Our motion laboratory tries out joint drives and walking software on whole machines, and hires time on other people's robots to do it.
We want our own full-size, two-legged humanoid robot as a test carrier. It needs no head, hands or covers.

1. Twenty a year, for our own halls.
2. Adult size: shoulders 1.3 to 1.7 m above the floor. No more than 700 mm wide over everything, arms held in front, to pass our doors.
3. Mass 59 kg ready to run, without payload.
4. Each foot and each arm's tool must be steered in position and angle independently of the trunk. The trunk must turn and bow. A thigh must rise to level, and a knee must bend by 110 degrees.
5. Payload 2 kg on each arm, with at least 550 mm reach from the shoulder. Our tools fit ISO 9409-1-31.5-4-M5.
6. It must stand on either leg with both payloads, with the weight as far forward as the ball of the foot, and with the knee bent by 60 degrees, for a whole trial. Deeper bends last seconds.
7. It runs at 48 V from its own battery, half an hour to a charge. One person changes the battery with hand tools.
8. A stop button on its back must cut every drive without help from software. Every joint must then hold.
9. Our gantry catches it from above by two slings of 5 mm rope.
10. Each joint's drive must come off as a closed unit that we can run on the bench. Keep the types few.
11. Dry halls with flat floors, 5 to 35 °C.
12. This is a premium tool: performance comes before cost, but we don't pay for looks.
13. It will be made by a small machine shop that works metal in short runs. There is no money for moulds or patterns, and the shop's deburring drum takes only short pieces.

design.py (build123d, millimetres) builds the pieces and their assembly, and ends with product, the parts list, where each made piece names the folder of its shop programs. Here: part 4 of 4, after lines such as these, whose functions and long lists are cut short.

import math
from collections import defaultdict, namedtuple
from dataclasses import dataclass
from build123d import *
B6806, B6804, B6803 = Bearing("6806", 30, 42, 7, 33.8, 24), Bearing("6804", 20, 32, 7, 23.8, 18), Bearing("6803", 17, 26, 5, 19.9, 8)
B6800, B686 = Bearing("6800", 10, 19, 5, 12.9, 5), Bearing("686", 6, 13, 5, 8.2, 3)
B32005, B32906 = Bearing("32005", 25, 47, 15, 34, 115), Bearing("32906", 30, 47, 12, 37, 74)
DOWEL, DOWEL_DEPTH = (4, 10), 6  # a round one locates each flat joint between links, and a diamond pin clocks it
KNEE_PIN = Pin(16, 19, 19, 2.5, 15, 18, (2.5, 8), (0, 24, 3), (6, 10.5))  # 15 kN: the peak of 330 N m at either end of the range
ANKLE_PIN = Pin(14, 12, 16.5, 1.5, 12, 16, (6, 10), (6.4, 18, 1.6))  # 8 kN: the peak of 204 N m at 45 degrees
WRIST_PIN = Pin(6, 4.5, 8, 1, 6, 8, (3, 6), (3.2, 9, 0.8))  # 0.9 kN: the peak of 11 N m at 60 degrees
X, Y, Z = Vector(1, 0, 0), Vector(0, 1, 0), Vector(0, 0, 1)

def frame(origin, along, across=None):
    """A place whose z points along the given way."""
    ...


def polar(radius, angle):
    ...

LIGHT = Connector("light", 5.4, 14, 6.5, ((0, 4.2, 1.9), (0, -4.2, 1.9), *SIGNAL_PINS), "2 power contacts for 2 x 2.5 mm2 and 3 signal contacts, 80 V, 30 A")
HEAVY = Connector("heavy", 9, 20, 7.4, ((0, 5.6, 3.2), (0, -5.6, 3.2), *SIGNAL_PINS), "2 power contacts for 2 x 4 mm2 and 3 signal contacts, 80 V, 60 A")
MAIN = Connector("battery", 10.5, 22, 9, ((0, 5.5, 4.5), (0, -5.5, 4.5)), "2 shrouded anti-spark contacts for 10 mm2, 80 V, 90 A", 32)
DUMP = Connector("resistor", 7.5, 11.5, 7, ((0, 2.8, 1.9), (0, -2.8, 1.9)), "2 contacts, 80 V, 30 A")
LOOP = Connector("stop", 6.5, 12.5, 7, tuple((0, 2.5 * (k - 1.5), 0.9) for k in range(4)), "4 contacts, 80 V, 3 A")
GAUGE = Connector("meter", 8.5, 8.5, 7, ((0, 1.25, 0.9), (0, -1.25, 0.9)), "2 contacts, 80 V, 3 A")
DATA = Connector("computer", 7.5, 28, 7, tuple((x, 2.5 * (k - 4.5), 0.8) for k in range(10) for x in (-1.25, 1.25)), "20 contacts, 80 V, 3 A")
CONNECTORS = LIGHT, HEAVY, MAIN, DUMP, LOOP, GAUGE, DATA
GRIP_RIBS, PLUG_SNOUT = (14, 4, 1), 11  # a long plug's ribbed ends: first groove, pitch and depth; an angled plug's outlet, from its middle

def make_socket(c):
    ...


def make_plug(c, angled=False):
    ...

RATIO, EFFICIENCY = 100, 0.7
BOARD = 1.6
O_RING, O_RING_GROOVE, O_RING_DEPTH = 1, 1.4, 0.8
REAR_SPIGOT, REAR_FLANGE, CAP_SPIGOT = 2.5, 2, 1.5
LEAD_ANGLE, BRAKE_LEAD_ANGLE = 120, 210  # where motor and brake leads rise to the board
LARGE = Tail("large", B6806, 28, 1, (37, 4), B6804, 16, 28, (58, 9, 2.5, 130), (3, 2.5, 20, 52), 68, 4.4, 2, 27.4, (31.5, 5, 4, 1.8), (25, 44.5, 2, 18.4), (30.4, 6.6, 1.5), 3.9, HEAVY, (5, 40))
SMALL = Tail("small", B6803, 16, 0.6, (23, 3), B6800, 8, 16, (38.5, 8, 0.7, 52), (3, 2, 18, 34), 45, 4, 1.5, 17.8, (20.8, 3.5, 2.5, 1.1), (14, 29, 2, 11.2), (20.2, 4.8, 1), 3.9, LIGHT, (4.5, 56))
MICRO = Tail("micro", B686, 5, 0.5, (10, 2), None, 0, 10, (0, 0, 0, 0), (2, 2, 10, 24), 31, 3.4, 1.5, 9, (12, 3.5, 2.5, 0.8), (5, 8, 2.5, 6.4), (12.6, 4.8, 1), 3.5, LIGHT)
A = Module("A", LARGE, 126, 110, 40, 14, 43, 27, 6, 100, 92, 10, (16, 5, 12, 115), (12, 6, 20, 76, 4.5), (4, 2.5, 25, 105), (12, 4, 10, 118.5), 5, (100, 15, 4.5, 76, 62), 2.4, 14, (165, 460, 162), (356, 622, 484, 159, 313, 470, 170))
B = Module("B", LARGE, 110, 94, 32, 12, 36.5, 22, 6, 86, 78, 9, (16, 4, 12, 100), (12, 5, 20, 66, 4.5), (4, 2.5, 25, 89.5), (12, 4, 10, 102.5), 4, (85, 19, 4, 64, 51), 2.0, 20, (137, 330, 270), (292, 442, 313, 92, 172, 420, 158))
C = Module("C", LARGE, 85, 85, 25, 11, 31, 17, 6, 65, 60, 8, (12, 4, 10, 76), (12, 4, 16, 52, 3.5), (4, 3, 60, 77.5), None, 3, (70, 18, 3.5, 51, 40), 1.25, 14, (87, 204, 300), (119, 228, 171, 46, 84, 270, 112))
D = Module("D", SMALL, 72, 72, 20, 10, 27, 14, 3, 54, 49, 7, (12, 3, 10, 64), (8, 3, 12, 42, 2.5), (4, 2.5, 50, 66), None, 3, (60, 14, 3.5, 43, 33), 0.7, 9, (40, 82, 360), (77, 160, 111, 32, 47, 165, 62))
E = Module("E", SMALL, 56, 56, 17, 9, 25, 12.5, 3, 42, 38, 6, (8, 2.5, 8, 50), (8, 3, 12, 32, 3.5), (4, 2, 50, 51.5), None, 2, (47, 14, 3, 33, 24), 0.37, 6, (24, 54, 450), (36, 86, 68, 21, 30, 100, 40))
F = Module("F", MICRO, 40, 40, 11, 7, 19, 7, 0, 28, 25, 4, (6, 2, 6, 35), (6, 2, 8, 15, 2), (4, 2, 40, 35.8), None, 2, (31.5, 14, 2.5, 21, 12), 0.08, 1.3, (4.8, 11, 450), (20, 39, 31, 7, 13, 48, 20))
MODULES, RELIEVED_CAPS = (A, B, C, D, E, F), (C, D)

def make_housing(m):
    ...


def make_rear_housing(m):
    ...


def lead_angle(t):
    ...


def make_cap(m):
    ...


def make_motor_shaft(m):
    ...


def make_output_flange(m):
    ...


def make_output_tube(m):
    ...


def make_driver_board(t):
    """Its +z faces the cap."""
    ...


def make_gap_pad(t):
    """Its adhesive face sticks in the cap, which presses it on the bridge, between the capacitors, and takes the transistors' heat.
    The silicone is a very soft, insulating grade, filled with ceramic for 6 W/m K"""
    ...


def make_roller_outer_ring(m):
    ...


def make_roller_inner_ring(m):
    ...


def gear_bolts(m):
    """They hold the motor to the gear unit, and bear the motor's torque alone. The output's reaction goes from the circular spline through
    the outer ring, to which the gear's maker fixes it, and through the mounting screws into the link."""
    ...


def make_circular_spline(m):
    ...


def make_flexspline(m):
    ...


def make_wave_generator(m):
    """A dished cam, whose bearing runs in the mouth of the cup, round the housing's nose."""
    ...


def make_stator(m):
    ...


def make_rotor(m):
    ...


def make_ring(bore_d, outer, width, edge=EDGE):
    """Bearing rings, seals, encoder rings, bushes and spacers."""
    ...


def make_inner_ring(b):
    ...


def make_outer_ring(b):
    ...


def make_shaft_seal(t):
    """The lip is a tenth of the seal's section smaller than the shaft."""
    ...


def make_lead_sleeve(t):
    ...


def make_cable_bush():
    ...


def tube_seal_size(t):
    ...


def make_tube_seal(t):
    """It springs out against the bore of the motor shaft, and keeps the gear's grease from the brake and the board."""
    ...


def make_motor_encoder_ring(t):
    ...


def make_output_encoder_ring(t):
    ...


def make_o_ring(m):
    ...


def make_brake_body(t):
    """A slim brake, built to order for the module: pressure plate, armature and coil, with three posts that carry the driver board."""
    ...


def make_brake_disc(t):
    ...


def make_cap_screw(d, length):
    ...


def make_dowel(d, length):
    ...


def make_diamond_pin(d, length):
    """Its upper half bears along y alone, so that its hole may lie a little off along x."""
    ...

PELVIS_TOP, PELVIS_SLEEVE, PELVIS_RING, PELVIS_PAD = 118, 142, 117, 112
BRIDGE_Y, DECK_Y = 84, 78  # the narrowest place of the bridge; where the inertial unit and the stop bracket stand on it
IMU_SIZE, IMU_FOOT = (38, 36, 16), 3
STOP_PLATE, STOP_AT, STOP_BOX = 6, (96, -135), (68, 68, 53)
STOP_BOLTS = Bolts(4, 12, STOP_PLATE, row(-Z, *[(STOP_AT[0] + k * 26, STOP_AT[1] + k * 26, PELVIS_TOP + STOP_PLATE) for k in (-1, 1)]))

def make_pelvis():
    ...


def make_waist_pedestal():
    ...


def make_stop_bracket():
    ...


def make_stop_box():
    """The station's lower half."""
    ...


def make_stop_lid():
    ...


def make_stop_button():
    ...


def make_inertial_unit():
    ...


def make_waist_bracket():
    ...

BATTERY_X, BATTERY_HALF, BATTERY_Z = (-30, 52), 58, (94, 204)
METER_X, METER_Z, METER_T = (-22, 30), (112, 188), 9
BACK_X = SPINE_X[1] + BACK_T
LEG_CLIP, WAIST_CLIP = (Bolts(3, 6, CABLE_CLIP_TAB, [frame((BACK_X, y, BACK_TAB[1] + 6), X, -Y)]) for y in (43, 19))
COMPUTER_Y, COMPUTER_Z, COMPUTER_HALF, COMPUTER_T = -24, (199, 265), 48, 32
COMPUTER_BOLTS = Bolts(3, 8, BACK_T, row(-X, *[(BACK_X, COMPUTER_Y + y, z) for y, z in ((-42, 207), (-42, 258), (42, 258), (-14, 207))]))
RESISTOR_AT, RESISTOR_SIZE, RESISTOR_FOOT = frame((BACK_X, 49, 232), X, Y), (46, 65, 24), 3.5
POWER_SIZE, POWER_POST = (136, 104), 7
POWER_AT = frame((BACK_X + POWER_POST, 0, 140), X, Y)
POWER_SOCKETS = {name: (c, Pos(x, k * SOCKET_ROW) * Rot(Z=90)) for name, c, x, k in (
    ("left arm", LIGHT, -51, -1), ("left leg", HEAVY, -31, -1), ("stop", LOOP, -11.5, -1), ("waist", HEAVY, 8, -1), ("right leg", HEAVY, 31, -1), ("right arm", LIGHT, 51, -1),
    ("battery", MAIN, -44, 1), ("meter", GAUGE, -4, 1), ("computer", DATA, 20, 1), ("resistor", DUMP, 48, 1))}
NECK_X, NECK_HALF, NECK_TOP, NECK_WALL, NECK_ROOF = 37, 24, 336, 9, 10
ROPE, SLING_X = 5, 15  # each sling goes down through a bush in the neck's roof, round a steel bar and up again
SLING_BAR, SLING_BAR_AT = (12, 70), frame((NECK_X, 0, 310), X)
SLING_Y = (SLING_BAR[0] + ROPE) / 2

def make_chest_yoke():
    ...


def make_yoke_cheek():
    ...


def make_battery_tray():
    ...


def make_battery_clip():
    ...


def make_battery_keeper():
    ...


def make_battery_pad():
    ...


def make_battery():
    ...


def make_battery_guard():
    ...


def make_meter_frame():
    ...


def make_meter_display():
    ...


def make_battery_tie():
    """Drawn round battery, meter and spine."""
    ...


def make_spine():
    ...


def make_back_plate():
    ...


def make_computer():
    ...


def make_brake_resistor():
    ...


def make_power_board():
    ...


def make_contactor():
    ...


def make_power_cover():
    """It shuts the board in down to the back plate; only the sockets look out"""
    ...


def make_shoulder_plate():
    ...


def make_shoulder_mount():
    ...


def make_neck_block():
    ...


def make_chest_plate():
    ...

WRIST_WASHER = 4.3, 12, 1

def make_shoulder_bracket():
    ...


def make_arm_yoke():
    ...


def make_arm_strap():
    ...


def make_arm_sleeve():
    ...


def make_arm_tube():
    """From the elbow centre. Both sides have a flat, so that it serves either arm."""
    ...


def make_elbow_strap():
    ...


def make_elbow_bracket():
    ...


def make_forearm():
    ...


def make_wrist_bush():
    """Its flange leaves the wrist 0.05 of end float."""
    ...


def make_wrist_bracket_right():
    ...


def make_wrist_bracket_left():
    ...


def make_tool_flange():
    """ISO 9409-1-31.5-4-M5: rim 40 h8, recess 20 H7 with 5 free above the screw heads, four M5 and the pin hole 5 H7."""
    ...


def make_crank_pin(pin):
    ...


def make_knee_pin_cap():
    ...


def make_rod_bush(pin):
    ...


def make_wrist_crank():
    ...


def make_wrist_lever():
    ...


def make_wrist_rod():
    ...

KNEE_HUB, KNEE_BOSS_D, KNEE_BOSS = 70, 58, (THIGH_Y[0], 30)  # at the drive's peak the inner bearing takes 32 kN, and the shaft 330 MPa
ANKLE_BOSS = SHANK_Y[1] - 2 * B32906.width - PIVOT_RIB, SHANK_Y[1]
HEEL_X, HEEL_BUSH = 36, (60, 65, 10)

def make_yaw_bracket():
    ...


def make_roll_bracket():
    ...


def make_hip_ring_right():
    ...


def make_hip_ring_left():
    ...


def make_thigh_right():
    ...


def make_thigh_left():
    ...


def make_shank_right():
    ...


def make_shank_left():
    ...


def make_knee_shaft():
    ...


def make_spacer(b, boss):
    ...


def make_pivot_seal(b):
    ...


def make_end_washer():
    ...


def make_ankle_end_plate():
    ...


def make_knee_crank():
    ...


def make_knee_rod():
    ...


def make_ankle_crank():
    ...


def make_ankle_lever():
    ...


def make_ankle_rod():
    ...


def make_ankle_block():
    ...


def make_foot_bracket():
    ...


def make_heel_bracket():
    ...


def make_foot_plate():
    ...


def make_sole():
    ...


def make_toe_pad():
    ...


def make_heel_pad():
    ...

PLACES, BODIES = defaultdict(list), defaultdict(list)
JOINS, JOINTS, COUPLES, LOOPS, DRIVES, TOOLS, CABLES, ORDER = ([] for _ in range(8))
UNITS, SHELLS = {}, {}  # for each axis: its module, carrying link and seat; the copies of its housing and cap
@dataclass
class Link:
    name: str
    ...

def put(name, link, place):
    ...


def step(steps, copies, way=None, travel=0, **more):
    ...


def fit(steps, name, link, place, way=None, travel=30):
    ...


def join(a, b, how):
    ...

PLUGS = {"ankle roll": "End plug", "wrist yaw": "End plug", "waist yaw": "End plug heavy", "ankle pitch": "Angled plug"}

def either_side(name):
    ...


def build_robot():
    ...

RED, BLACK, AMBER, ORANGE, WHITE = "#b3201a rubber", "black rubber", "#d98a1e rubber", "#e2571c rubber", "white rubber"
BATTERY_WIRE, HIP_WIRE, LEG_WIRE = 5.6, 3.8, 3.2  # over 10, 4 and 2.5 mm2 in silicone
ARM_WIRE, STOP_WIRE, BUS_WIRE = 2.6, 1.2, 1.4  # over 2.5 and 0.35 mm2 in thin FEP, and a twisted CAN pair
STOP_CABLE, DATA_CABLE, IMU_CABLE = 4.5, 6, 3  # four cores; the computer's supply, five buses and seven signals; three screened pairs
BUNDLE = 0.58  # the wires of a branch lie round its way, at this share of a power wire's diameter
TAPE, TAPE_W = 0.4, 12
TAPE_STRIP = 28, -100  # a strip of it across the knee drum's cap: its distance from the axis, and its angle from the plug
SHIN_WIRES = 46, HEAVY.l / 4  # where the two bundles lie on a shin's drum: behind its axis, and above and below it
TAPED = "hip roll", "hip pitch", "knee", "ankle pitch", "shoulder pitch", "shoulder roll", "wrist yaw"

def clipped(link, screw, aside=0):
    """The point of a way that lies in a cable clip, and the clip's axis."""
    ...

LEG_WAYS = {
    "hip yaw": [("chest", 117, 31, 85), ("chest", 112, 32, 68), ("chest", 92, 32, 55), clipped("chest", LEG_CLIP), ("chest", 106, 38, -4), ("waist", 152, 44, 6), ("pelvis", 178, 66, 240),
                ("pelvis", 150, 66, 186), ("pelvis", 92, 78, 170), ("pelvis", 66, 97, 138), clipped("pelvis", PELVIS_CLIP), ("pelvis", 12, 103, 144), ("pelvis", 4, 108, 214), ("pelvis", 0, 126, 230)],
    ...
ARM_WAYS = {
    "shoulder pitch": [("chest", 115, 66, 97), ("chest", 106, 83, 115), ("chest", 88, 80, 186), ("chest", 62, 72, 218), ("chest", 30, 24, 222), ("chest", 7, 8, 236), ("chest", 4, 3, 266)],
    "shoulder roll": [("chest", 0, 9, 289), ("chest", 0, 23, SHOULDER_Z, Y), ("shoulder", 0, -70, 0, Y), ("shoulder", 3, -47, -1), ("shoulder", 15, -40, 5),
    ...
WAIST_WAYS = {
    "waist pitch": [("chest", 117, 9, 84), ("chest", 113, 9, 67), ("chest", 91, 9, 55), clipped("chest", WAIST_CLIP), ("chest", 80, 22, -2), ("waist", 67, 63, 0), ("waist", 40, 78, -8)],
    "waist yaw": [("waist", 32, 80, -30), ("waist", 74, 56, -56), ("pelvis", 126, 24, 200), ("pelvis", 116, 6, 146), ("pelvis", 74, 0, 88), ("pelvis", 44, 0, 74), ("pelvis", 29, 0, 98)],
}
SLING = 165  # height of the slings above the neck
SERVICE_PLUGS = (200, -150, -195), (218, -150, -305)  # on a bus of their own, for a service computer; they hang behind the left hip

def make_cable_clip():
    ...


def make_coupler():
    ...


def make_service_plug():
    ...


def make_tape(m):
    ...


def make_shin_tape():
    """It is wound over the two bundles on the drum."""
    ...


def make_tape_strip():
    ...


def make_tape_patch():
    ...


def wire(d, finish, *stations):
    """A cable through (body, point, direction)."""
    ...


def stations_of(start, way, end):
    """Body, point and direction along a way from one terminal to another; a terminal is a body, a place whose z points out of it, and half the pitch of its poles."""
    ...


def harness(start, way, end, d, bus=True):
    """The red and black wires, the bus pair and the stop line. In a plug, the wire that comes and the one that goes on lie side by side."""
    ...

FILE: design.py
def module_plug(axis, onward=False):
    """The terminal of the wires that come to a module, or of those that go on."""
    m, host, seat = UNITS[axis]
    c, plug = m.tail.plug, seat * Pos(m.tail.socket, 0, m.plug) * Rot(X=180)
    if PLUGS.get(either_side(axis)) == "Angled plug":
        return host.name, plug * Pos(PLUG_SNOUT, SHIN_WIRES[1] * host.side * (-1 if onward else 1), c.grip / 2) * Rot(Y=90), (LEG_WIRE + BUS_WIRE + STOP_WIRE) / 2
    return host.name, plug * Pos(0, 0, c.grip), c.pins[0][1]


def module_leads(m, host, seat):
    """The three phases, from the end winding through their sleeve to the board, and the brake's twin lead."""
    t, back = m.tail, -Plane(seat).z_dir
    at = lambda radius, angle, z: (seat * Pos(*polar(radius, angle), z)).position
    beside = lambda radius, across, z: (seat * Rot(Z=lead_angle(t)) * Pos(radius, across, z)).position
    (sleeve_at, _, _, d), (pads_at, pitch, _), winding, front = t.lead, t.phases, m.motor[3] / 2 + 1.25, m.mouth + REAR_SPIGOT
    for k in (-1, 0, 1):
        out, across = polar(BUNDLE * d, 120 * k)
        start, mouth = beside(max(winding, sleeve_at + out), across, front + (3.5 if winding > sleeve_at else 1)), beside(sleeve_at + out, across, front)
        wire(d, RED, (host.name, start, mouth - start - back * (1.5 if winding > sleeve_at + 4 else 0)), (host.name, mouth, back),
             (host.name, beside(sleeve_at + out, across, m.rear), back), (host.name, beside(pads_at, k * pitch, m.board + BOARD), back))
    if t.tail:
        wire(1, BLACK, *[(host.name, at(t.posts[3] / 2, BRAKE_LEAD_ANGLE, z), back) for z in (m.brake, m.board + BOARD)])


def lay_cables(links):
    chest, pelvis = links["chest"], links["pelvis"]
    outlets = {name: ("chest", chest.at * POWER_AT * at * Pos(0, 0, BOARD + c.high + c.grip), c.pins[0][1]) for name, (c, at) in POWER_SOCKETS.items()}
    face = lambda link, point, way: (link.name, link.place(frame(point, way)), 3.5)
    for branch, ways, d in [("waist", WAIST_WAYS, HIP_WIRE), *[(f"{word} {limb}", *kind) for word in ("left", "right") for limb, kind in (("leg", (LEG_WAYS, HIP_WIRE)), ("arm", (ARM_WAYS, ARM_WIRE)))]]:
        word, start = branch.rpartition(" ")[0], outlets[branch]
        link = lambda name: links.get(f"{word} {name}") or Link(name, links[name].at, -1 if word == "left" else 1)
        for axis, way in ways.items():
            harness(start, [(link(name), *at) for name, *at in way], module_plug(unit := f"{word} {axis}".strip()), LEG_WIRE if "ankle" in axis else d)
            start = module_plug(unit, onward=True)
    for axis, (m, host, seat) in UNITS.items():
        module_leads(m, host, seat)
        if axis.endswith(TAPED):
            step(ORDER, tape := put(f"Tape {m.name}", host, seat * Pos(0, 0, m.mouth + 1)), in_place="wound")
            join(tape, SHELLS[axis][0], "glue")
        if axis.endswith("knee"):
            strip = fit(ORDER, "Tape strip", host, seat * Pos(0, 0, m.cap) * Rot(Z=TAPE_STRIP[1] * -host.side), -Plane(seat).z_dir)
            join(strip, SHELLS[axis][1], "glue")
    thigh = links["right thigh"]
    join(fit(ORDER, "Tape patch", thigh, thigh.at, thigh.way(-X)), "Thigh right-1", "glue")

    on = lambda link, *points: [(link, *p) for p in points]
    lead = on(chest, (38, -56, 227), (68, -88, 218), (122, -98, 198), (156, -70, 188))
    harness(face(chest, (30, -38, BATTERY_Z[1]), Z), lead, outlets["battery"], BATTERY_WIRE, bus=False)
    lead = on(chest, (56, -68, 162), (80, -77, 168), (121, -80, 170), (132, -59, 170), (131, -22, 172), (123, -6, 184))
    harness(face(chest, (METER_X[1], -BATTERY_HALF - METER_T / 2, 160), X), lead, outlets["meter"], 1.2, bus=False)
    rear = BACK_X + COMPUTER_T
    wire(DATA_CABLE, BLACK, *stations_of(outlets["computer"], on(chest, (130, 15, 206)), face(chest, (rear, 10, 228), X)))
    harness(outlets["resistor"], on(chest, (114, 48, 196)), face(chest, (BACK_X + RESISTOR_SIZE[2], RESISTOR_AT.position.Y, 207), X), LEG_WIRE, bus=False)
    box, clip = (STOP_AT[0], STOP_AT[1] + STOP_BOX[1] / 2, PELVIS_TOP + STOP_PLATE + 15), lambda aside: clipped(chest, WAIST_CLIP.mirrored(), aside)
    loop = [*on(chest, (117, -11, 85), (112, -11, 68), (92, -11, 55)), clip(-IMU_CABLE / 2), (chest, 106, -11, -4), *on(pelvis, (160, 10, 280), (186, -14, 220), (160, -30, 160), (110, -58, 141))]
    wire(STOP_CABLE, BLACK, *stations_of(outlets["stop"], loop, face(pelvis, box, Y)))
    loop = [*on(chest, (128, 2, 203), (131, 2, 176), (130, -2, 104), (118, -5, 68), (93, -6, 54)), clip(STOP_CABLE / 2), (chest, 106, -5, -4),
            *on(pelvis, (160, 17, 280), (180, 24, 216), (146, 38, 158), (92, 52, 134), (50, 69, 129))]
    wire(IMU_CABLE, BLACK, *stations_of(face(chest, (rear, 0, 212), X), loop, face(pelvis, (IMU_SIZE[0] / 2, DECK_Y - 6, PELVIS_TOP + 10), X)))

    hip, (upper, lower) = links["left yaw bracket"], [pelvis.point(at) for at in SERVICE_PLUGS]
    loop = [*on(chest, (134, -2, 226), (136, -4, 100)), *on(pelvis, (186, 0, 290), (206, -50, 200), (170, -110, 110)), (hip, 204, -34, 24)]
    wire(BUS_WIRE, AMBER, *stations_of(face(chest, (rear, 0, 250), X), loop, (hip.name, Pos(upper))))
    wire(BUS_WIRE, AMBER, (hip.name, upper, Z), (hip.name, upper + Y * 14, -Z), (hip.name, lower, -Z))
    for at in (upper, lower):
        fit(ORDER, "Service plug", hip, Pos(at) * Rot(Z=70), -Z)
    bar = SLING_BAR_AT.position.Z
    for x in (-SLING_X, SLING_X):  # the endless slings by which a gantry catches the robot
        bight = [((x, SLING_Y, NECK_TOP), -Z), ((x, SLING_Y, bar), -Z), ((x, 0, bar - SLING_Y), -Y), ((x, -SLING_Y, bar), Z), ((x, -SLING_Y, NECK_TOP), Z)]
        wire(ROPE, WHITE, *[("chest", chest.point(*at), chest.way(way)) for at, way in [*bight, ((x / 4, 0, NECK_TOP + SLING), Y), bight[0]]])


# ---------------------------------------------------------------- what each piece is
HARD, SOFT, STEEL = "aluminium 7075-T6", "aluminium 6061-T6", "alloy steel 42CrMo4"
BRIGHT = "aluminium"


def made(material, finish, *names):
    return {name: {"folder": name.lower().replace(" ", "_"), "material": material, "finish": finish} for name in names}


def bought(name, material, finish, grams, **more):
    return {"bought": name, "material": material, "finish": finish, "grams": round(grams, 1), **more}


def module_pieces(m):
    n, (d, stack, _, _, bore_d), (spline, outer, inner, cup, cam, stator, rotor) = m.name, m.motor, m.grams
    unit = f"strain wave reducer, light {'high-torque ' * (m in (B, C))}flat cup unit {m.size} with crossed roller output bearing, built to order, {RATIO} to 1, {m.rating[0]} N m"
    motor = f"frameless torque motor {d} x {stack}, bore {bore_d}, {m.torque} N m at {m.amps} A, {m.peak_amps:.2g} A peak, 48 V"
    return {
        **made(SOFT, BRIGHT, f"Housing {n}", f"Rear housing {n}", f"Cap {n}", *[f"Output tube {n}"] * bool(m.tail.tail)),
        **made(HARD, BRIGHT, f"Motor shaft {n}", f"Output flange {n}"),
        f"Circular spline {n}": bought(unit, "aluminium with a toothed ring of ductile iron", "grey steel", spline, threads=gear_bolts(m).threads()),
        f"Output bearing outer ring {n}": bought(unit, "bearing steel", "bright steel", outer, threads=m.mount_bolts().threads()),
        f"Output bearing inner ring {n}": bought(unit, "bearing steel", "bright steel", inner, threads=m.output_bolts().threads()),
        f"Flexspline {n}": bought(unit, "alloy steel", "bright steel", cup),
        f"Wave generator {n}": bought(unit, "bearing steel", "bright steel", cam),
        f"Stator {n}": bought(motor, "laminated silicon steel with potted copper windings", "copper", stator),
        f"Rotor {n}": bought(motor, "steel ring with neodymium magnets", "nickel", rotor),
        f"O-ring {n}": {"bought": f"ORING {m.recess - 2 * O_RING_DEPTH:g}x{O_RING}", "material": "rubber NBR", "finish": "black rubber"},
    }


def encoder_ring(t, bore_d):
    _, outer, thick, _ = t.magnet
    kind, material, density = ("two tracks, 32 and 31 pole pairs", "steel disc with a ferrite layer", 5.8) if t.tail else ("two poles", "sintered neodymium N42", 7.5)
    return bought(f"magnetic encoder ring {bore_d} x {outer} x {thick}, {kind}", material, "grey steel", math.pi / 4 * (outer ** 2 - bore_d ** 2) * thick * density / 1000)


def tail_pieces(t):
    d, length, torque, grams = t.brake
    brake = f"spring-applied brake {torque} N m, 48 V, bore {t.seat}, {d} x {length}"
    pieces = {
        **made("FR4", "green", f"Driver board {t.name}"),
        f"Shaft seal {t.name}": bought(f"rotary shaft seal {t.bearing.bore} x {t.seal[0]} x {t.seal[1]}, NBR", "rubber NBR", "black rubber", t.seal[0] / 12),
        f"Lead sleeve {t.name}": bought(f"silicone grommet sleeve {t.lead[2]} x {t.lead[1]} x 6", "silicone", "white rubber", 0.1),
        f"Motor encoder ring {t.name}": encoder_ring(t, t.magnet[0]),
    }
    if t.tail:
        pieces |= {
            **made("silicone", "grey rubber", f"Gap pad {t.name}"),
            f"Brake {t.name}": bought(brake, "mild steel S235", "zinc steel", 0.88 * grams),
            f"Brake disc {t.name}": bought(brake, "steel hub, disc with linings", "blackened steel", 0.12 * grams),
            f"Output encoder ring {t.name}": encoder_ring(t, t.tail.bore),
            f"Tube seal {t.name}": bought("rotary seal ring with lapped joint {:g} x {:g} x {:g}, PTFE".format(*tube_seal_size(t)), "PTFE", "dark grey plastic", t.tail.bore / 58, flexible=True),
        }
    return pieces


def all_pieces():
    pack = "lithium battery pack 13S2P, 48 V, 8.4 Ah, 90 A, with protection board and thermistor"
    station, meter = "mushroom stop button in a box with cable gland and two M4 inserts, 68 x 68 x 92, twist release, 2 NC", "battery meter 48 V with display"
    pieces = {
        **made(HARD, BRIGHT, "Pelvis", "Yaw bracket", "Roll bracket", "Hip ring left", "Hip ring right", "Thigh left", "Thigh right", "Shank left", "Shank right",
               "Knee crank", "Knee rod", "Ankle crank", "Ankle rod", "Ankle lever", "Ankle block", "Foot bracket", "Heel bracket", "Waist bracket", "Chest yoke", "Yoke cheek",
               "Shoulder mount", "Shoulder bracket", "Arm yoke", "Arm strap", "Elbow strap", "Elbow bracket", "Forearm", "Wrist crank", "Wrist rod", "Wrist lever",
               "Wrist bracket left", "Wrist bracket right", "Tool flange", "Ankle end plate", "Knee pin cap"),
        **made(SOFT, BRIGHT, "Waist pedestal", "Stop bracket", "Battery tray", "Spine", "Back plate", "Shoulder plate", "Neck block", "Chest plate", "Arm sleeve", "Arm tube", "Foot plate"),
        **made(STEEL, "bright steel", "Knee shaft", "End washer", "Knee pin", "Ankle pin", "Wrist pin"),
        **made("stainless steel 303", "stainless steel", "Knee spacer", "Ankle spacer"),
        **made("steel DC01", "black paint", "Battery clip", "Battery keeper"),
        **made("PA12", "black plastic", "Power cover"),
        **made("rubber NBR", "black rubber", "Sole", "Toe pad", "Heel pad"),
        **made("foam", "#b5672e plastic", "Battery pad"),
        **made("FR4", "green", "Power board"),
        "Battery": bought(pack, "lithium cells in pvc sleeve", "#1469d8 plastic", 2100),
        "Battery guard": bought(pack, "ABS", "black plastic", 45),
        "Battery meter": bought(meter, "ABS", "white plastic", 25),
        "Battery meter display": bought(meter, "glass", "#3a3f2c plastic", 8),
        "Battery tie": bought("releasable cable tie 4.8 x 450, nylon, 220 N", "PA6", "white plastic", 3, flexible=True),
        "Computer": bought("embedded computer 48 V, 25 W, with six CAN FD ports, an RS-422 port with its own fused 5 V, and eight digital lines", "aluminium", "black paint", 380, threads=COMPUTER_BOLTS.threads()),
        "Contactor": bought("DC power relay for boards with blow-out magnets, breaks 100 A at 60 V DC, coil 48 V, 2 W", "PBT", "black plastic", 90),
        "Brake resistor": bought("wirewound resistor in an aluminium case, 3.3 ohm, 100 W, 1000 W for a second", "aluminium", "#c8a040 paint", 115),
        "Inertial unit": bought("inertial measurement unit, RS-422, 5 V, 1 W", "aluminium", "black paint", 45),
        "Stop box": bought(station, "PC", "black plastic", 60, threads=STOP_BOLTS.threads()),
        "Stop box lid": bought(station, "PC", "#f0c010 plastic", 45),
        "Stop button": bought(station, "PC", "#c0281e plastic", 45),
        "End plug": bought(f"keyed cable plug with latch, strain relief and 120 ohm across the bus, {LIGHT.contacts}", "PA6", "#e8a81c plastic", 2),
        "End plug heavy": bought(f"keyed cable plug with latch, strain relief and 120 ohm across the bus, {HEAVY.contacts}", "PA6", "#e8a81c plastic", 4.7),
        "Angled plug": bought(f"keyed right-angle cable plug with latch and strain relief, {HEAVY.contacts}", "PA6", "#e8a81c plastic", 6),
        "Inline coupler": bought("inline cable coupler, 2 power and 3 signal contacts, 80 V, 60 A", "PA6", "#1560d0 plastic", 5),
        "Service plug": bought("pluggable terminal block, 3 ways", "PA6", "#58d060 plastic", 7),
        "Board spacer": bought("spacer sleeve 2.2 x 4 x 3.5, nylon", "PA6", "white plastic", 0.1),
        "Power board spacer": bought(f"spacer sleeve 3.2 x 6 x {POWER_POST}, aluminium", "aluminium", BRIGHT, 0.4),
        "Pivot seal": bought("Nilos ring 32005 X AV", "mild steel S235", "blackened steel", 2.8),
        "Ankle seal": bought("Nilos ring 32906 AV", "mild steel S235", "blackened steel", 2.3),
        "Sling bar": bought("hardened dowel pin {} m6 x {}, steel, ISO 8734".format(*SLING_BAR), "hardened steel, 60 HRC", "ground steel", 62),
        "Heel bush": bought("plain bush {} x {} x {}, plastic".format(*HEEL_BUSH), "acetal (POM)", "dark grey plastic", 7),
        "Wrist bush": bought("flanged plain bush 12 x 14 x 5, flange 20, plastic", "acetal (POM)", "dark grey plastic", 0.5),
        "Cable bush": bought("flanged cable bush 6.5 x 8 x 6, nylon", "PA6", "black plastic", 0.2),
        "Cable clip": bought("nylon P-clip 9 mm, 8 wide, M3", "PA6", "black plastic", 0.5),
    }
    for part, p in (("Knee", KNEE_PIN), ("Ankle", ANKLE_PIN), ("Wrist", WRIST_PIN)):
        pieces[f"{part} rod bush"] = bought(f"wrapped composite bush {p.d} x {p.seat} x {p.long}", "mild steel strip with sintered bronze and PTFE lining", "tin-plated steel", p.d * p.long / 39)
    for hole, outer, thick in (ANKLE_PIN.washer, WRIST_PIN.washer, WRIST_WASHER):
        pieces[f"Washer M{int(hole)}"] = bought(f"large washer ISO 7093 M{int(hole)}, {hole} x {outer} x {thick}", "stainless steel", "stainless steel", outer ** 2 * thick / 185)
    for m in MODULES:
        pieces |= module_pieces(m)
    for t in (LARGE, SMALL, MICRO):
        pieces |= tail_pieces(t)
    for c in CONNECTORS:
        pieces[f"Socket {c.name}"] = bought(f"keyed board socket, {c.contacts}", "PA6", "black plastic", c.w * c.l / 50)
        pieces[f"Plug {c.name}"] = bought(f"keyed cable plug with latch and strain relief, {c.contacts}", "PA6", "#e8a81c plastic", c.w * c.l * (c.grip + 20) / 1025)
    for b in (B32005, B32906, B6806, B6804, B6803, B6800, B686):
        sizes = f"{b.bore} x {b.outer} x {b.width}"
        sold = {B32005: f"taper roller bearing 32005 X, {sizes}", B32906: f"taper roller bearing 32906, {sizes}", B6806: f"thin section bearing {sizes}, radial"}.get(b, f"BEARING {b.code}")
        pieces[f"Bearing {b.code} inner ring"] = bought(sold, "bearing steel", "bright steel", 0.35 * b.grams)
        pieces[f"Bearing {b.code} outer ring"] = bought(sold, "bearing steel", "blackened steel", 0.65 * b.grams)
    for name in PLACES:
        kind, _, size = name.partition(" ")
        if kind == "Screw":
            pieces[name] = {"bought": f"ISO4762 {size}", "finish": "blackened steel"}
        if kind == "Tape":
            use = {"strip": "three layers across a cap", "patch": "three layers across a flange"}.get(size, f"three turns round module {size}")
            pieces[name] = {"bought": f"harness tape {TAPE_W} wide, {use}", "material": "fabric", "finish": "black rubber"}
        if kind == "Dowel":
            pieces[name] = {"bought": f"ISO2338 {size}"}
        if kind in ("Stop", "Diamond") and size.startswith("pin"):
            d, length = map(int, name.split()[-1].split("x"))
            sold_as = f"hardened dowel pin {d} m6 x {length}, steel, ISO 8734" if kind == "Stop" else f"straight diamond locating pin {d} x {length}, shank m6, head f7, hardened steel"
            pieces[name] = bought(sold_as, "hardened steel, 60 HRC", "ground steel", d * d * length / 162)
    return pieces


def copies(name, piece):
    return [place * piece for place in PLACES[name]]


def stride(word, other, back=False):
    k, way = 0 if back else 1, 1 if word == "left" else -1
    return {
        f"{word} hip pitch": 36 * k, f"{word} knee drive": 42 * k, f"{word} ankle drive": 4 * k, f"{word} hip roll": 10 * k, f"{word} hip yaw": -10 * k, f"{word} ankle roll": -10 * k,
        f"{other} shoulder pitch": 45 * k, f"{other} shoulder roll": 12 * k, f"{other} elbow": 20 * k, f"{word} shoulder roll": 22 * k, f"{word} shoulder pitch": -15 * k,
        "waist yaw": (20 * way - 10) * k,
    }


def reach(k):
    arms = {"shoulder pitch": 70, "shoulder roll": 40, "arm twist": 25, "elbow": 10, "forearm twist": 80, "wrist drive": 55, "wrist yaw": 60}
    return {"waist pitch": 12 * k, **{f"{word} {joint}": angle * k for word in ("left", "right") for joint, angle in arms.items()}}


if __name__ == "__main__":
    lay_cables(build_robot())
    assembly = Compound(children=[
        *copies("Pelvis", make_pelvis()),  # Pelvis
        *copies("Yaw bracket", make_yaw_bracket()),  # Yaw bracket
        *copies("Roll bracket", make_roll_bracket()),  # Roll bracket
        *copies("Thigh left", make_thigh_left()),  # Thigh left
        *copies("Hip ring left", make_hip_ring_left()),  # Hip ring left
        *copies("Knee crank", make_knee_crank()),  # Knee crank
        *copies("Knee pin", make_crank_pin(KNEE_PIN)),  # Knee pin
        *copies("Knee pin cap", make_knee_pin_cap()),  # Knee pin cap
        *copies("Pivot seal", make_pivot_seal(B32005)),  # Pivot seal
        *copies("Knee spacer", make_spacer(B32005, KNEE_BOSS)),  # Knee spacer
        *copies("Ankle seal", make_pivot_seal(B32906)),  # Ankle seal
        *copies("Ankle spacer", make_spacer(B32906, ANKLE_BOSS)),  # Ankle spacer
        *copies("Cable clip", make_cable_clip()),  # Cable clip
        *copies("Shank left", make_shank_left()),  # Shank left
        *copies("Ankle crank", make_ankle_crank()),  # Ankle crank
        *copies("Ankle pin", make_crank_pin(ANKLE_PIN)),  # Ankle pin
        *copies("Ankle block", make_ankle_block()),  # Ankle block
        *copies("Foot plate", make_foot_plate()),  # Foot plate
        *copies("Foot bracket", make_foot_bracket()),  # Foot bracket
        *copies("Heel bracket", make_heel_bracket()),  # Heel bracket
        *copies("Heel bush", make_ring(*HEEL_BUSH)),  # Heel bush
        *copies("Sole", make_sole()),  # Sole
        *copies("Toe pad", make_toe_pad()),  # Toe pad
        *copies("Heel pad", make_heel_pad()),  # Heel pad
        *copies("Ankle lever", make_ankle_lever()),  # Ankle lever
        *copies("Ankle end plate", make_ankle_end_plate()),  # Ankle end plate
        *copies("End washer", make_end_washer()),  # End washer
        *copies("Ankle rod", make_ankle_rod()),  # Ankle rod
        *copies("Ankle rod bush", make_rod_bush(ANKLE_PIN)),  # Ankle rod bush
        *copies("Knee shaft", make_knee_shaft()),  # Knee shaft
        *copies("Knee rod", make_knee_rod()),  # Knee rod
        *copies("Knee rod bush", make_rod_bush(KNEE_PIN)),  # Knee rod bush
        *copies("Thigh right", make_thigh_right()),  # Thigh right
        *copies("Hip ring right", make_hip_ring_right()),  # Hip ring right
        *copies("Shank right", make_shank_right()),  # Shank right
        *copies("Waist pedestal", make_waist_pedestal()),  # Waist pedestal
        *copies("Inertial unit", make_inertial_unit()),  # Inertial unit
        *copies("Stop bracket", make_stop_bracket()),  # Stop bracket
        *copies("Stop box", make_stop_box()),  # Stop box
        *copies("Stop box lid", make_stop_lid()),  # Stop box lid
        *copies("Stop button", make_stop_button()),  # Stop button
        *copies("Waist bracket", make_waist_bracket()),  # Waist bracket
        *copies("Chest yoke", make_chest_yoke()),  # Chest yoke
        *copies("Yoke cheek", make_yoke_cheek()),  # Yoke cheek
        *copies("Battery tray", make_battery_tray()),  # Battery tray
        *copies("Spine", make_spine()),  # Spine
        *copies("Battery clip", make_battery_clip()),  # Battery clip
        *copies("Battery keeper", make_battery_keeper()),  # Battery keeper
        *copies("Battery pad", make_battery_pad()),  # Battery pad
        *copies("Back plate", make_back_plate()),  # Back plate
        *copies("Computer", make_computer()),  # Computer
        *copies("Power board spacer", make_ring(3.2, 6, POWER_POST)),  # Power board spacer
        *copies("Power board", make_power_board()),  # Power board
        *copies("Contactor", make_contactor()),  # Contactor
        *copies("Power cover", make_power_cover()),  # Power cover
        *copies("Brake resistor", make_brake_resistor()),  # Brake resistor
        *copies("Shoulder plate", make_shoulder_plate()),  # Shoulder plate
        *copies("Neck block", make_neck_block()),  # Neck block
        *copies("Sling bar", make_dowel(*SLING_BAR)),  # Sling bar
        *copies("Chest plate", make_chest_plate()),  # Chest plate
        *copies("Shoulder mount", make_shoulder_mount()),  # Shoulder mount
        *copies("Cable bush", make_cable_bush()),  # Cable bush
        *copies("Shoulder bracket", make_shoulder_bracket()),  # Shoulder bracket
        *copies("Arm yoke", make_arm_yoke()),  # Arm yoke
        *copies("Arm sleeve", make_arm_sleeve()),  # Arm sleeve
        *copies("Arm strap", make_arm_strap()),  # Arm strap
        *copies("Arm tube", make_arm_tube()),  # Arm tube
        *copies("Elbow bracket", make_elbow_bracket()),  # Elbow bracket
        *copies("Elbow strap", make_elbow_strap()),  # Elbow strap
        *copies("Forearm", make_forearm()),  # Forearm
        *copies("Board spacer", make_ring(2.2, 4, MICRO.gap)),  # Board spacer
        *copies("Wrist crank", make_wrist_crank()),  # Wrist crank
        *copies("Wrist pin", make_crank_pin(WRIST_PIN)),  # Wrist pin
        *copies("Wrist bush", make_wrist_bush()),  # Wrist bush
        *copies("Wrist bracket left", make_wrist_bracket_left()),  # Wrist bracket left
        *copies("Tool flange", make_tool_flange()),  # Tool flange
        *copies("Wrist lever", make_wrist_lever()),  # Wrist lever
        *copies("Wrist rod", make_wrist_rod()),  # Wrist rod
        *copies("Wrist rod bush", make_rod_bush(WRIST_PIN)),  # Wrist rod bush
        *copies("Wrist bracket right", make_wrist_bracket_right()),  # Wrist bracket right
        *copies("Battery", make_battery()),  # Battery
        *copies("Battery guard", make_battery_guard()),  # Battery guard
        *copies("Battery meter", make_meter_frame()),  # Battery meter
        *copies("Battery meter display", make_meter_display()),  # Battery meter display
        *copies("Battery tie", make_battery_tie()),  # Battery tie
        *copies("Inline coupler", make_coupler()),  # Inline coupler
        *copies("Tape strip", make_tape_strip()),  # Tape strip
        *copies("Tape patch", make_tape_patch()),  # Tape patch
        *copies("Service plug", make_service_plug()),  # Service plug
        *copies("Housing A", make_housing(A)),  # Housing A
        *copies("O-ring A", make_o_ring(A)),  # O-ring A
        *copies("Stator A", make_stator(A)),  # Stator A
        *copies("Motor shaft A", make_motor_shaft(A)),  # Motor shaft A
        *copies("Rotor A", make_rotor(A)),  # Rotor A
        *copies("Rear housing A", make_rear_housing(A)),  # Rear housing A
        *copies("Circular spline A", make_circular_spline(A)),  # Circular spline A
        *copies("Output bearing outer ring A", make_roller_outer_ring(A)),  # Output bearing outer ring A
        *copies("Output bearing inner ring A", make_roller_inner_ring(A)),  # Output bearing inner ring A
        *copies("Flexspline A", make_flexspline(A)),  # Flexspline A
        *copies("Wave generator A", make_wave_generator(A)),  # Wave generator A
        *copies("Output flange A", make_output_flange(A)),  # Output flange A
        *copies("Output tube A", make_output_tube(A)),  # Output tube A
        *copies("Cap A", make_cap(A)),  # Cap A
        *copies("Tape A", make_tape(A)),  # Tape A
        *copies("Housing B", make_housing(B)),  # Housing B
        *copies("O-ring B", make_o_ring(B)),  # O-ring B
        *copies("Stator B", make_stator(B)),  # Stator B
        *copies("Motor shaft B", make_motor_shaft(B)),  # Motor shaft B
        *copies("Rotor B", make_rotor(B)),  # Rotor B
        *copies("Rear housing B", make_rear_housing(B)),  # Rear housing B
        *copies("Circular spline B", make_circular_spline(B)),  # Circular spline B
        *copies("Output bearing outer ring B", make_roller_outer_ring(B)),  # Output bearing outer ring B
        *copies("Output bearing inner ring B", make_roller_inner_ring(B)),  # Output bearing inner ring B
        *copies("Flexspline B", make_flexspline(B)),  # Flexspline B
        *copies("Wave generator B", make_wave_generator(B)),  # Wave generator B
        *copies("Output flange B", make_output_flange(B)),  # Output flange B
        *copies("Output tube B", make_output_tube(B)),  # Output tube B
        *copies("Cap B", make_cap(B)),  # Cap B
        *copies("Tape B", make_tape(B)),  # Tape B
        *copies("Housing C", make_housing(C)),  # Housing C
        *copies("O-ring C", make_o_ring(C)),  # O-ring C
        *copies("Stator C", make_stator(C)),  # Stator C
        *copies("Motor shaft C", make_motor_shaft(C)),  # Motor shaft C
        *copies("Rotor C", make_rotor(C)),  # Rotor C
        *copies("Rear housing C", make_rear_housing(C)),  # Rear housing C
        *copies("Circular spline C", make_circular_spline(C)),  # Circular spline C
        *copies("Output bearing outer ring C", make_roller_outer_ring(C)),  # Output bearing outer ring C
        *copies("Output bearing inner ring C", make_roller_inner_ring(C)),  # Output bearing inner ring C
        *copies("Flexspline C", make_flexspline(C)),  # Flexspline C
        *copies("Wave generator C", make_wave_generator(C)),  # Wave generator C
        *copies("Output flange C", make_output_flange(C)),  # Output flange C
        *copies("Output tube C", make_output_tube(C)),  # Output tube C
        *copies("Cap C", make_cap(C)),  # Cap C
        *copies("Tape C", make_shin_tape()),  # Tape C
        *copies("Housing D", make_housing(D)),  # Housing D
        *copies("O-ring D", make_o_ring(D)),  # O-ring D
        *copies("Stator D", make_stator(D)),  # Stator D
        *copies("Motor shaft D", make_motor_shaft(D)),  # Motor shaft D
        *copies("Rotor D", make_rotor(D)),  # Rotor D
        *copies("Rear housing D", make_rear_housing(D)),  # Rear housing D
        *copies("Circular spline D", make_circular_spline(D)),  # Circular spline D
        *copies("Output bearing outer ring D", make_roller_outer_ring(D)),  # Output bearing outer ring D
        *copies("Output bearing inner ring D", make_roller_inner_ring(D)),  # Output bearing inner ring D
        *copies("Flexspline D", make_flexspline(D)),  # Flexspline D
        *copies("Wave generator D", make_wave_generator(D)),  # Wave generator D
        *copies("Output flange D", make_output_flange(D)),  # Output flange D
        *copies("Output tube D", make_output_tube(D)),  # Output tube D
        *copies("Cap D", make_cap(D)),  # Cap D
        *copies("Tape D", make_tape(D)),  # Tape D
        *copies("Housing E", make_housing(E)),  # Housing E
        *copies("O-ring E", make_o_ring(E)),  # O-ring E
        *copies("Stator E", make_stator(E)),  # Stator E
        *copies("Motor shaft E", make_motor_shaft(E)),  # Motor shaft E
        *copies("Rotor E", make_rotor(E)),  # Rotor E
        *copies("Rear housing E", make_rear_housing(E)),  # Rear housing E
        *copies("Circular spline E", make_circular_spline(E)),  # Circular spline E
        *copies("Output bearing outer ring E", make_roller_outer_ring(E)),  # Output bearing outer ring E
        *copies("Output bearing inner ring E", make_roller_inner_ring(E)),  # Output bearing inner ring E
        *copies("Flexspline E", make_flexspline(E)),  # Flexspline E
        *copies("Wave generator E", make_wave_generator(E)),  # Wave generator E
        *copies("Output flange E", make_output_flange(E)),  # Output flange E
        *copies("Output tube E", make_output_tube(E)),  # Output tube E
        *copies("Cap E", make_cap(E)),  # Cap E
        *copies("Housing F", make_housing(F)),  # Housing F
        *copies("O-ring F", make_o_ring(F)),  # O-ring F
        *copies("Stator F", make_stator(F)),  # Stator F
        *copies("Motor shaft F", make_motor_shaft(F)),  # Motor shaft F
        *copies("Rotor F", make_rotor(F)),  # Rotor F
        *copies("Rear housing F", make_rear_housing(F)),  # Rear housing F
        *copies("Circular spline F", make_circular_spline(F)),  # Circular spline F
        *copies("Output bearing outer ring F", make_roller_outer_ring(F)),  # Output bearing outer ring F
        *copies("Output bearing inner ring F", make_roller_inner_ring(F)),  # Output bearing inner ring F
        *copies("Flexspline F", make_flexspline(F)),  # Flexspline F
        *copies("Wave generator F", make_wave_generator(F)),  # Wave generator F
        *copies("Output flange F", make_output_flange(F)),  # Output flange F
        *copies("Cap F", make_cap(F)),  # Cap F
        *copies("Tape F", make_tape(F)),  # Tape F
        *copies("Shaft seal large", make_shaft_seal(LARGE)),  # Shaft seal large
        *copies("Tube seal large", make_tube_seal(LARGE)),  # Tube seal large
        *copies("Lead sleeve large", make_lead_sleeve(LARGE)),  # Lead sleeve large
        *copies("Brake large", make_brake_body(LARGE)),  # Brake large
        *copies("Brake disc large", make_brake_disc(LARGE)),  # Brake disc large
        *copies("Motor encoder ring large", make_motor_encoder_ring(LARGE)),  # Motor encoder ring large
        *copies("Driver board large", make_driver_board(LARGE)),  # Driver board large
        *copies("Gap pad large", make_gap_pad(LARGE)),  # Gap pad large
        *copies("Output encoder ring large", make_output_encoder_ring(LARGE)),  # Output encoder ring large
        *copies("Shaft seal micro", make_shaft_seal(MICRO)),  # Shaft seal micro
        *copies("Lead sleeve micro", make_lead_sleeve(MICRO)),  # Lead sleeve micro
        *copies("Motor encoder ring micro", make_motor_encoder_ring(MICRO)),  # Motor encoder ring micro

        *copies("Driver board micro", make_driver_board(MICRO)),  # Driver board micro
        *copies("Shaft seal small", make_shaft_seal(SMALL)),  # Shaft seal small
        *copies("Tube seal small", make_tube_seal(SMALL)),  # Tube seal small
        *copies("Lead sleeve small", make_lead_sleeve(SMALL)),  # Lead sleeve small
        *copies("Brake small", make_brake_body(SMALL)),  # Brake small
        *copies("Brake disc small", make_brake_disc(SMALL)),  # Brake disc small
        *copies("Motor encoder ring small", make_motor_encoder_ring(SMALL)),  # Motor encoder ring small
        *copies("Driver board small", make_driver_board(SMALL)),  # Driver board small
        *copies("Gap pad small", make_gap_pad(SMALL)),  # Gap pad small
        *copies("Output encoder ring small", make_output_encoder_ring(SMALL)),  # Output encoder ring small
        *copies("Bearing 686 inner ring", make_inner_ring(B686)),  # Bearing 686 inner ring
        *copies("Bearing 686 outer ring", make_outer_ring(B686)),  # Bearing 686 outer ring
        *copies("Bearing 6800 inner ring", make_inner_ring(B6800)),  # Bearing 6800 inner ring
        *copies("Bearing 6800 outer ring", make_outer_ring(B6800)),  # Bearing 6800 outer ring
        *copies("Bearing 6803 inner ring", make_inner_ring(B6803)),  # Bearing 6803 inner ring
        *copies("Bearing 6803 outer ring", make_outer_ring(B6803)),  # Bearing 6803 outer ring
        *copies("Bearing 6804 inner ring", make_inner_ring(B6804)),  # Bearing 6804 inner ring
        *copies("Bearing 6804 outer ring", make_outer_ring(B6804)),  # Bearing 6804 outer ring
        *copies("Bearing 6806 inner ring", make_inner_ring(B6806)),  # Bearing 6806 inner ring
        *copies("Bearing 6806 outer ring", make_outer_ring(B6806)),  # Bearing 6806 outer ring
        *copies("Bearing 32005 inner ring", make_inner_ring(B32005)),  # Bearing 32005 inner ring
        *copies("Bearing 32005 outer ring", make_outer_ring(B32005)),  # Bearing 32005 outer ring
        *copies("Bearing 32906 inner ring", make_inner_ring(B32906)),  # Bearing 32906 inner ring
        *copies("Bearing 32906 outer ring", make_outer_ring(B32906)),  # Bearing 32906 outer ring
        *copies("Dowel 2x8", make_dowel(2, 8)),  # Dowel 2x8
        *copies("Dowel 2x10", make_dowel(2, 10)),  # Dowel 2x10
        *copies("Dowel 3x12", make_dowel(3, 12)),  # Dowel 3x12
        *copies("Dowel 4x10", make_dowel(*DOWEL)),  # Dowel 4x10
        *copies("Dowel 4x14", make_dowel(4, 14)),  # Dowel 4x14
        *copies("Dowel 5x16", make_dowel(5, 16)),  # Dowel 5x16
        *copies("Diamond pin 4x10", make_diamond_pin(*DOWEL)),  # Diamond pin 4x10
        *copies("Diamond pin 4x14", make_diamond_pin(4, 14)),  # Diamond pin 4x14
        *copies("Screw M2x6", make_cap_screw(2, 6)),  # Screw M2x6
        *copies("Screw M2x8", make_cap_screw(2, 8)),  # Screw M2x8
        *copies("Screw M2x10", make_cap_screw(2, 10)),  # Screw M2x10
        *copies("Screw M2x18", make_cap_screw(2, 18)),  # Screw M2x18
        *copies("Screw M2x40", make_cap_screw(2, 40)),  # Screw M2x40
        *copies("Screw M2x50", make_cap_screw(2, 50)),  # Screw M2x50
        *copies("Screw M2.5x8", make_cap_screw(2.5, 8)),  # Screw M2.5x8
        *copies("Screw M2.5x20", make_cap_screw(2.5, 20)),  # Screw M2.5x20
        *copies("Screw M2.5x25", make_cap_screw(2.5, 25)),  # Screw M2.5x25
        *copies("Screw M2.5x50", make_cap_screw(2.5, 50)),  # Screw M2.5x50
        *copies("Screw M3x6", make_cap_screw(3, 6)),  # Screw M3x6
        *copies("Screw M3x8", make_cap_screw(3, 8)),  # Screw M3x8
        *copies("Screw M3x10", make_cap_screw(3, 10)),  # Screw M3x10
        *copies("Screw M3x12", make_cap_screw(3, 12)),  # Screw M3x12
        *copies("Screw M3x14", make_cap_screw(3, 14)),  # Screw M3x14
        *copies("Screw M3x16.0", make_cap_screw(3, 16.0)),  # Screw M3x16.0
        *copies("Screw M3x18", make_cap_screw(3, 18)),  # Screw M3x18
        *copies("Screw M3x25", make_cap_screw(3, 25)),  # Screw M3x25
        *copies("Screw M3x35.0", make_cap_screw(3, 35.0)),  # Screw M3x35.0
        *copies("Screw M3x45", make_cap_screw(3, 45)),  # Screw M3x45
        *copies("Screw M3x60", make_cap_screw(3, 60)),  # Screw M3x60
        *copies("Screw M4x8", make_cap_screw(4, 8)),  # Screw M4x8
        *copies("Screw M4x10", make_cap_screw(4, 10)),  # Screw M4x10
        *copies("Screw M4x12", make_cap_screw(4, 12)),  # Screw M4x12
        *copies("Screw M4x14", make_cap_screw(4, 14)),  # Screw M4x14
        *copies("Screw M4x16", make_cap_screw(4, 16)),  # Screw M4x16
        *copies("Screw M5x10", make_cap_screw(5, 10)),  # Screw M5x10
        *copies("Screw M5x12", make_cap_screw(5, 12)),  # Screw M5x12
        *copies("Screw M5x14", make_cap_screw(5, 14)),  # Screw M5x14
        *copies("Screw M5x16", make_cap_screw(5, 16)),  # Screw M5x16
        *copies("Screw M5x20", make_cap_screw(5, 20)),  # Screw M5x20
        *copies("Screw M6x10", make_cap_screw(6, 10)),  # Screw M6x10
        *copies("Screw M6x16", make_cap_screw(6, 16)),  # Screw M6x16
        *copies("Screw M6x20", make_cap_screw(6, 20)),  # Screw M6x20
        *copies("Screw M8x20", make_cap_screw(8, 20)),  # Screw M8x20
        *copies("Socket light", make_socket(LIGHT)),  # Socket light
        *copies("Plug light", make_plug(LIGHT)),  # Plug light
        *copies("Socket heavy", make_socket(HEAVY)),  # Socket heavy
        *copies("Plug heavy", make_plug(HEAVY)),  # Plug heavy
        *copies("Socket battery", make_socket(MAIN)),  # Socket battery
        *copies("Plug battery", make_plug(MAIN)),  # Plug battery
        *copies("Socket resistor", make_socket(DUMP)),  # Socket resistor
        *copies("Plug resistor", make_plug(DUMP)),  # Plug resistor
        *copies("Socket stop", make_socket(LOOP)),  # Socket stop
        *copies("Plug stop", make_plug(LOOP)),  # Plug stop
        *copies("Socket meter", make_socket(GAUGE)),  # Socket meter
        *copies("Plug meter", make_plug(GAUGE)),  # Plug meter
        *copies("Socket computer", make_socket(DATA)),  # Socket computer
        *copies("Plug computer", make_plug(DATA)),  # Plug computer
        *copies("End plug", make_plug(LIGHT)),  # End plug
        *copies("End plug heavy", make_plug(HEAVY)),  # End plug heavy
        *copies("Angled plug", make_plug(HEAVY, angled=True)),  # Angled plug
        *copies("Stop pin 3x8", make_dowel(3, 8)),  # Stop pin 3x8
        *copies("Stop pin 3x10", make_dowel(3, 10)),  # Stop pin 3x10
        *copies("Stop pin 8x22", make_dowel(8, 22)),  # Stop pin 8x22
        *copies("Stop pin 10x30", make_dowel(10, 30)),  # Stop pin 10x30
        *copies("Washer M3", make_ring(*WRIST_PIN.washer)),  # Washer M3
        *copies("Washer M4", make_ring(*WRIST_WASHER)),  # Washer M4
        *copies("Washer M6", make_ring(*ANKLE_PIN.washer)),  # Washer M6
    ])

    product = {
        "name": "Biped humanoid test carrier",
        "yearly": 20,
        "pieces": all_pieces(),
        "bodies": BODIES,
        "joins": JOINS,
        "joints": JOINTS,
        "couples": COUPLES,
        "loops": LOOPS,
        "drives": DRIVES,
        "tools": TOOLS,
        # Rails. 48 V, 80 A: from the battery, on 10 mm2 and a 90 A anti-spark plug, to the power board and its 80 A main fuse. That plug isolates the robot.
        #   48 V drive rail: behind two DC contactors in series, in five branches with blade fuses: 40 A to each leg and to the waist, on 60 A plugs and 4 mm2
        #     (2.5 below the knee); 30 A to each arm, on 30 A plugs and 2.5 mm2. At rated torque and full speed hip pitch and knee together draw 33 A, both waist drives 27,
        #     and both shoulder drives with the elbow 21. The computer shares the current out and sends each drive its limit: 33 A to a leg or the waist (50 for seconds),
        #     22 A to an arm (30 for seconds), and 75 A in all. That caps speed, not torque: a drive that holds its peak draws under 6 A from the rail.
        #     Braking energy goes to the battery; above 57 V a comparator, which the rail itself feeds, switches in the brake resistor: 17 A, 980 W, against 900 W from both knees.
        #   48 V stop line, 2.7 A: from between the contactors, by a 5 A blade fuse and a switch that needs both contacts of the stop button, to every brake coil and gate driver.
        #     It also charges the drive rail, through 11 ohm and a diode, before the second contactor closes.
        #   48 V ahead of the contactors, on two 2 A fuses: computer and meter; each contactor's coil, 0.04 A, through its own contact of the stop button.
        #   12 V and 5 V, 0.3 A each: two converters on each driver board, from the stop line for the gate driver and from the drive rail for the encoders;
        #     3.3 V from the 5 V (in F in its place) for controller and CAN transceiver.
        #   5 V, 0.2 A: from the computer to the inertial unit, in a cable of its own, so that no branch's fuse and no stop blinds the robot.
        # A branch is a red and a black wire, the orange stop line and a CAN FD bus of its own, with 120 ohm on the power board and in its last plug; seven drives at most,
        # at 1 and 5 Mbit/s, are served 1000 times a second. It is chained from plug to plug, two wires to a contact:
        #   leg: hip yaw, hip roll, hip pitch, knee, ankle pitch, ankle roll; waist: pitch, yaw;
        #   arm: shoulder pitch and roll, arm twist, elbow, forearm twist, wrist pitch and yaw. It runs through the hollow shafts of shoulder pitch
        #   and both twists, which are threaded and plugged on the bench; on the robot it is parted at the inline couplers.
        # In each module the driver board's bridge feeds the motor by three leads, with rated and peak amps of 14 and 38 in size A, 20 and 47 in B, 14 and 33 in C, 9 and 15 in D,
        #   6 and 13 in E, 1.3 and 2.6 in F. Each transistor has a command of its own: overcurrent, an encoder fault, a reset or servo off turn all six off.
        #   In A to E a switch on the board feeds the brake by a twin lead, and a sensor on each side reads the ring that faces it. F has one ring and no brake:
        #   after each start it runs to its stop at a quarter of its current, and counts from there.
        # The stop button drops both contactors and the stop line: without any software every bridge turns off and every brake closes, even while sinking joints keep
        #   the drive rail up. The computer reads both contacts, the stop line and the voltage behind each contactor, and closes these again only on a reset,
        #   after it has seen all five fall. There is no fan.
        "cables": CABLES,
        "order": ORDER,
        "balances": True,
        "show": [
            {"move": stride("left", "right"), "seconds": 0.9}, {"move": stride("left", "right", back=True), "seconds": 0.9},
            {"move": stride("right", "left"), "seconds": 0.9}, {"move": stride("right", "left", back=True), "seconds": 0.9},
            {"move": reach(1), "seconds": 1.5}, {"move": reach(0), "seconds": 1.5},
        ],
        "spec": {"grams": 59000, "volts": 48},
    }
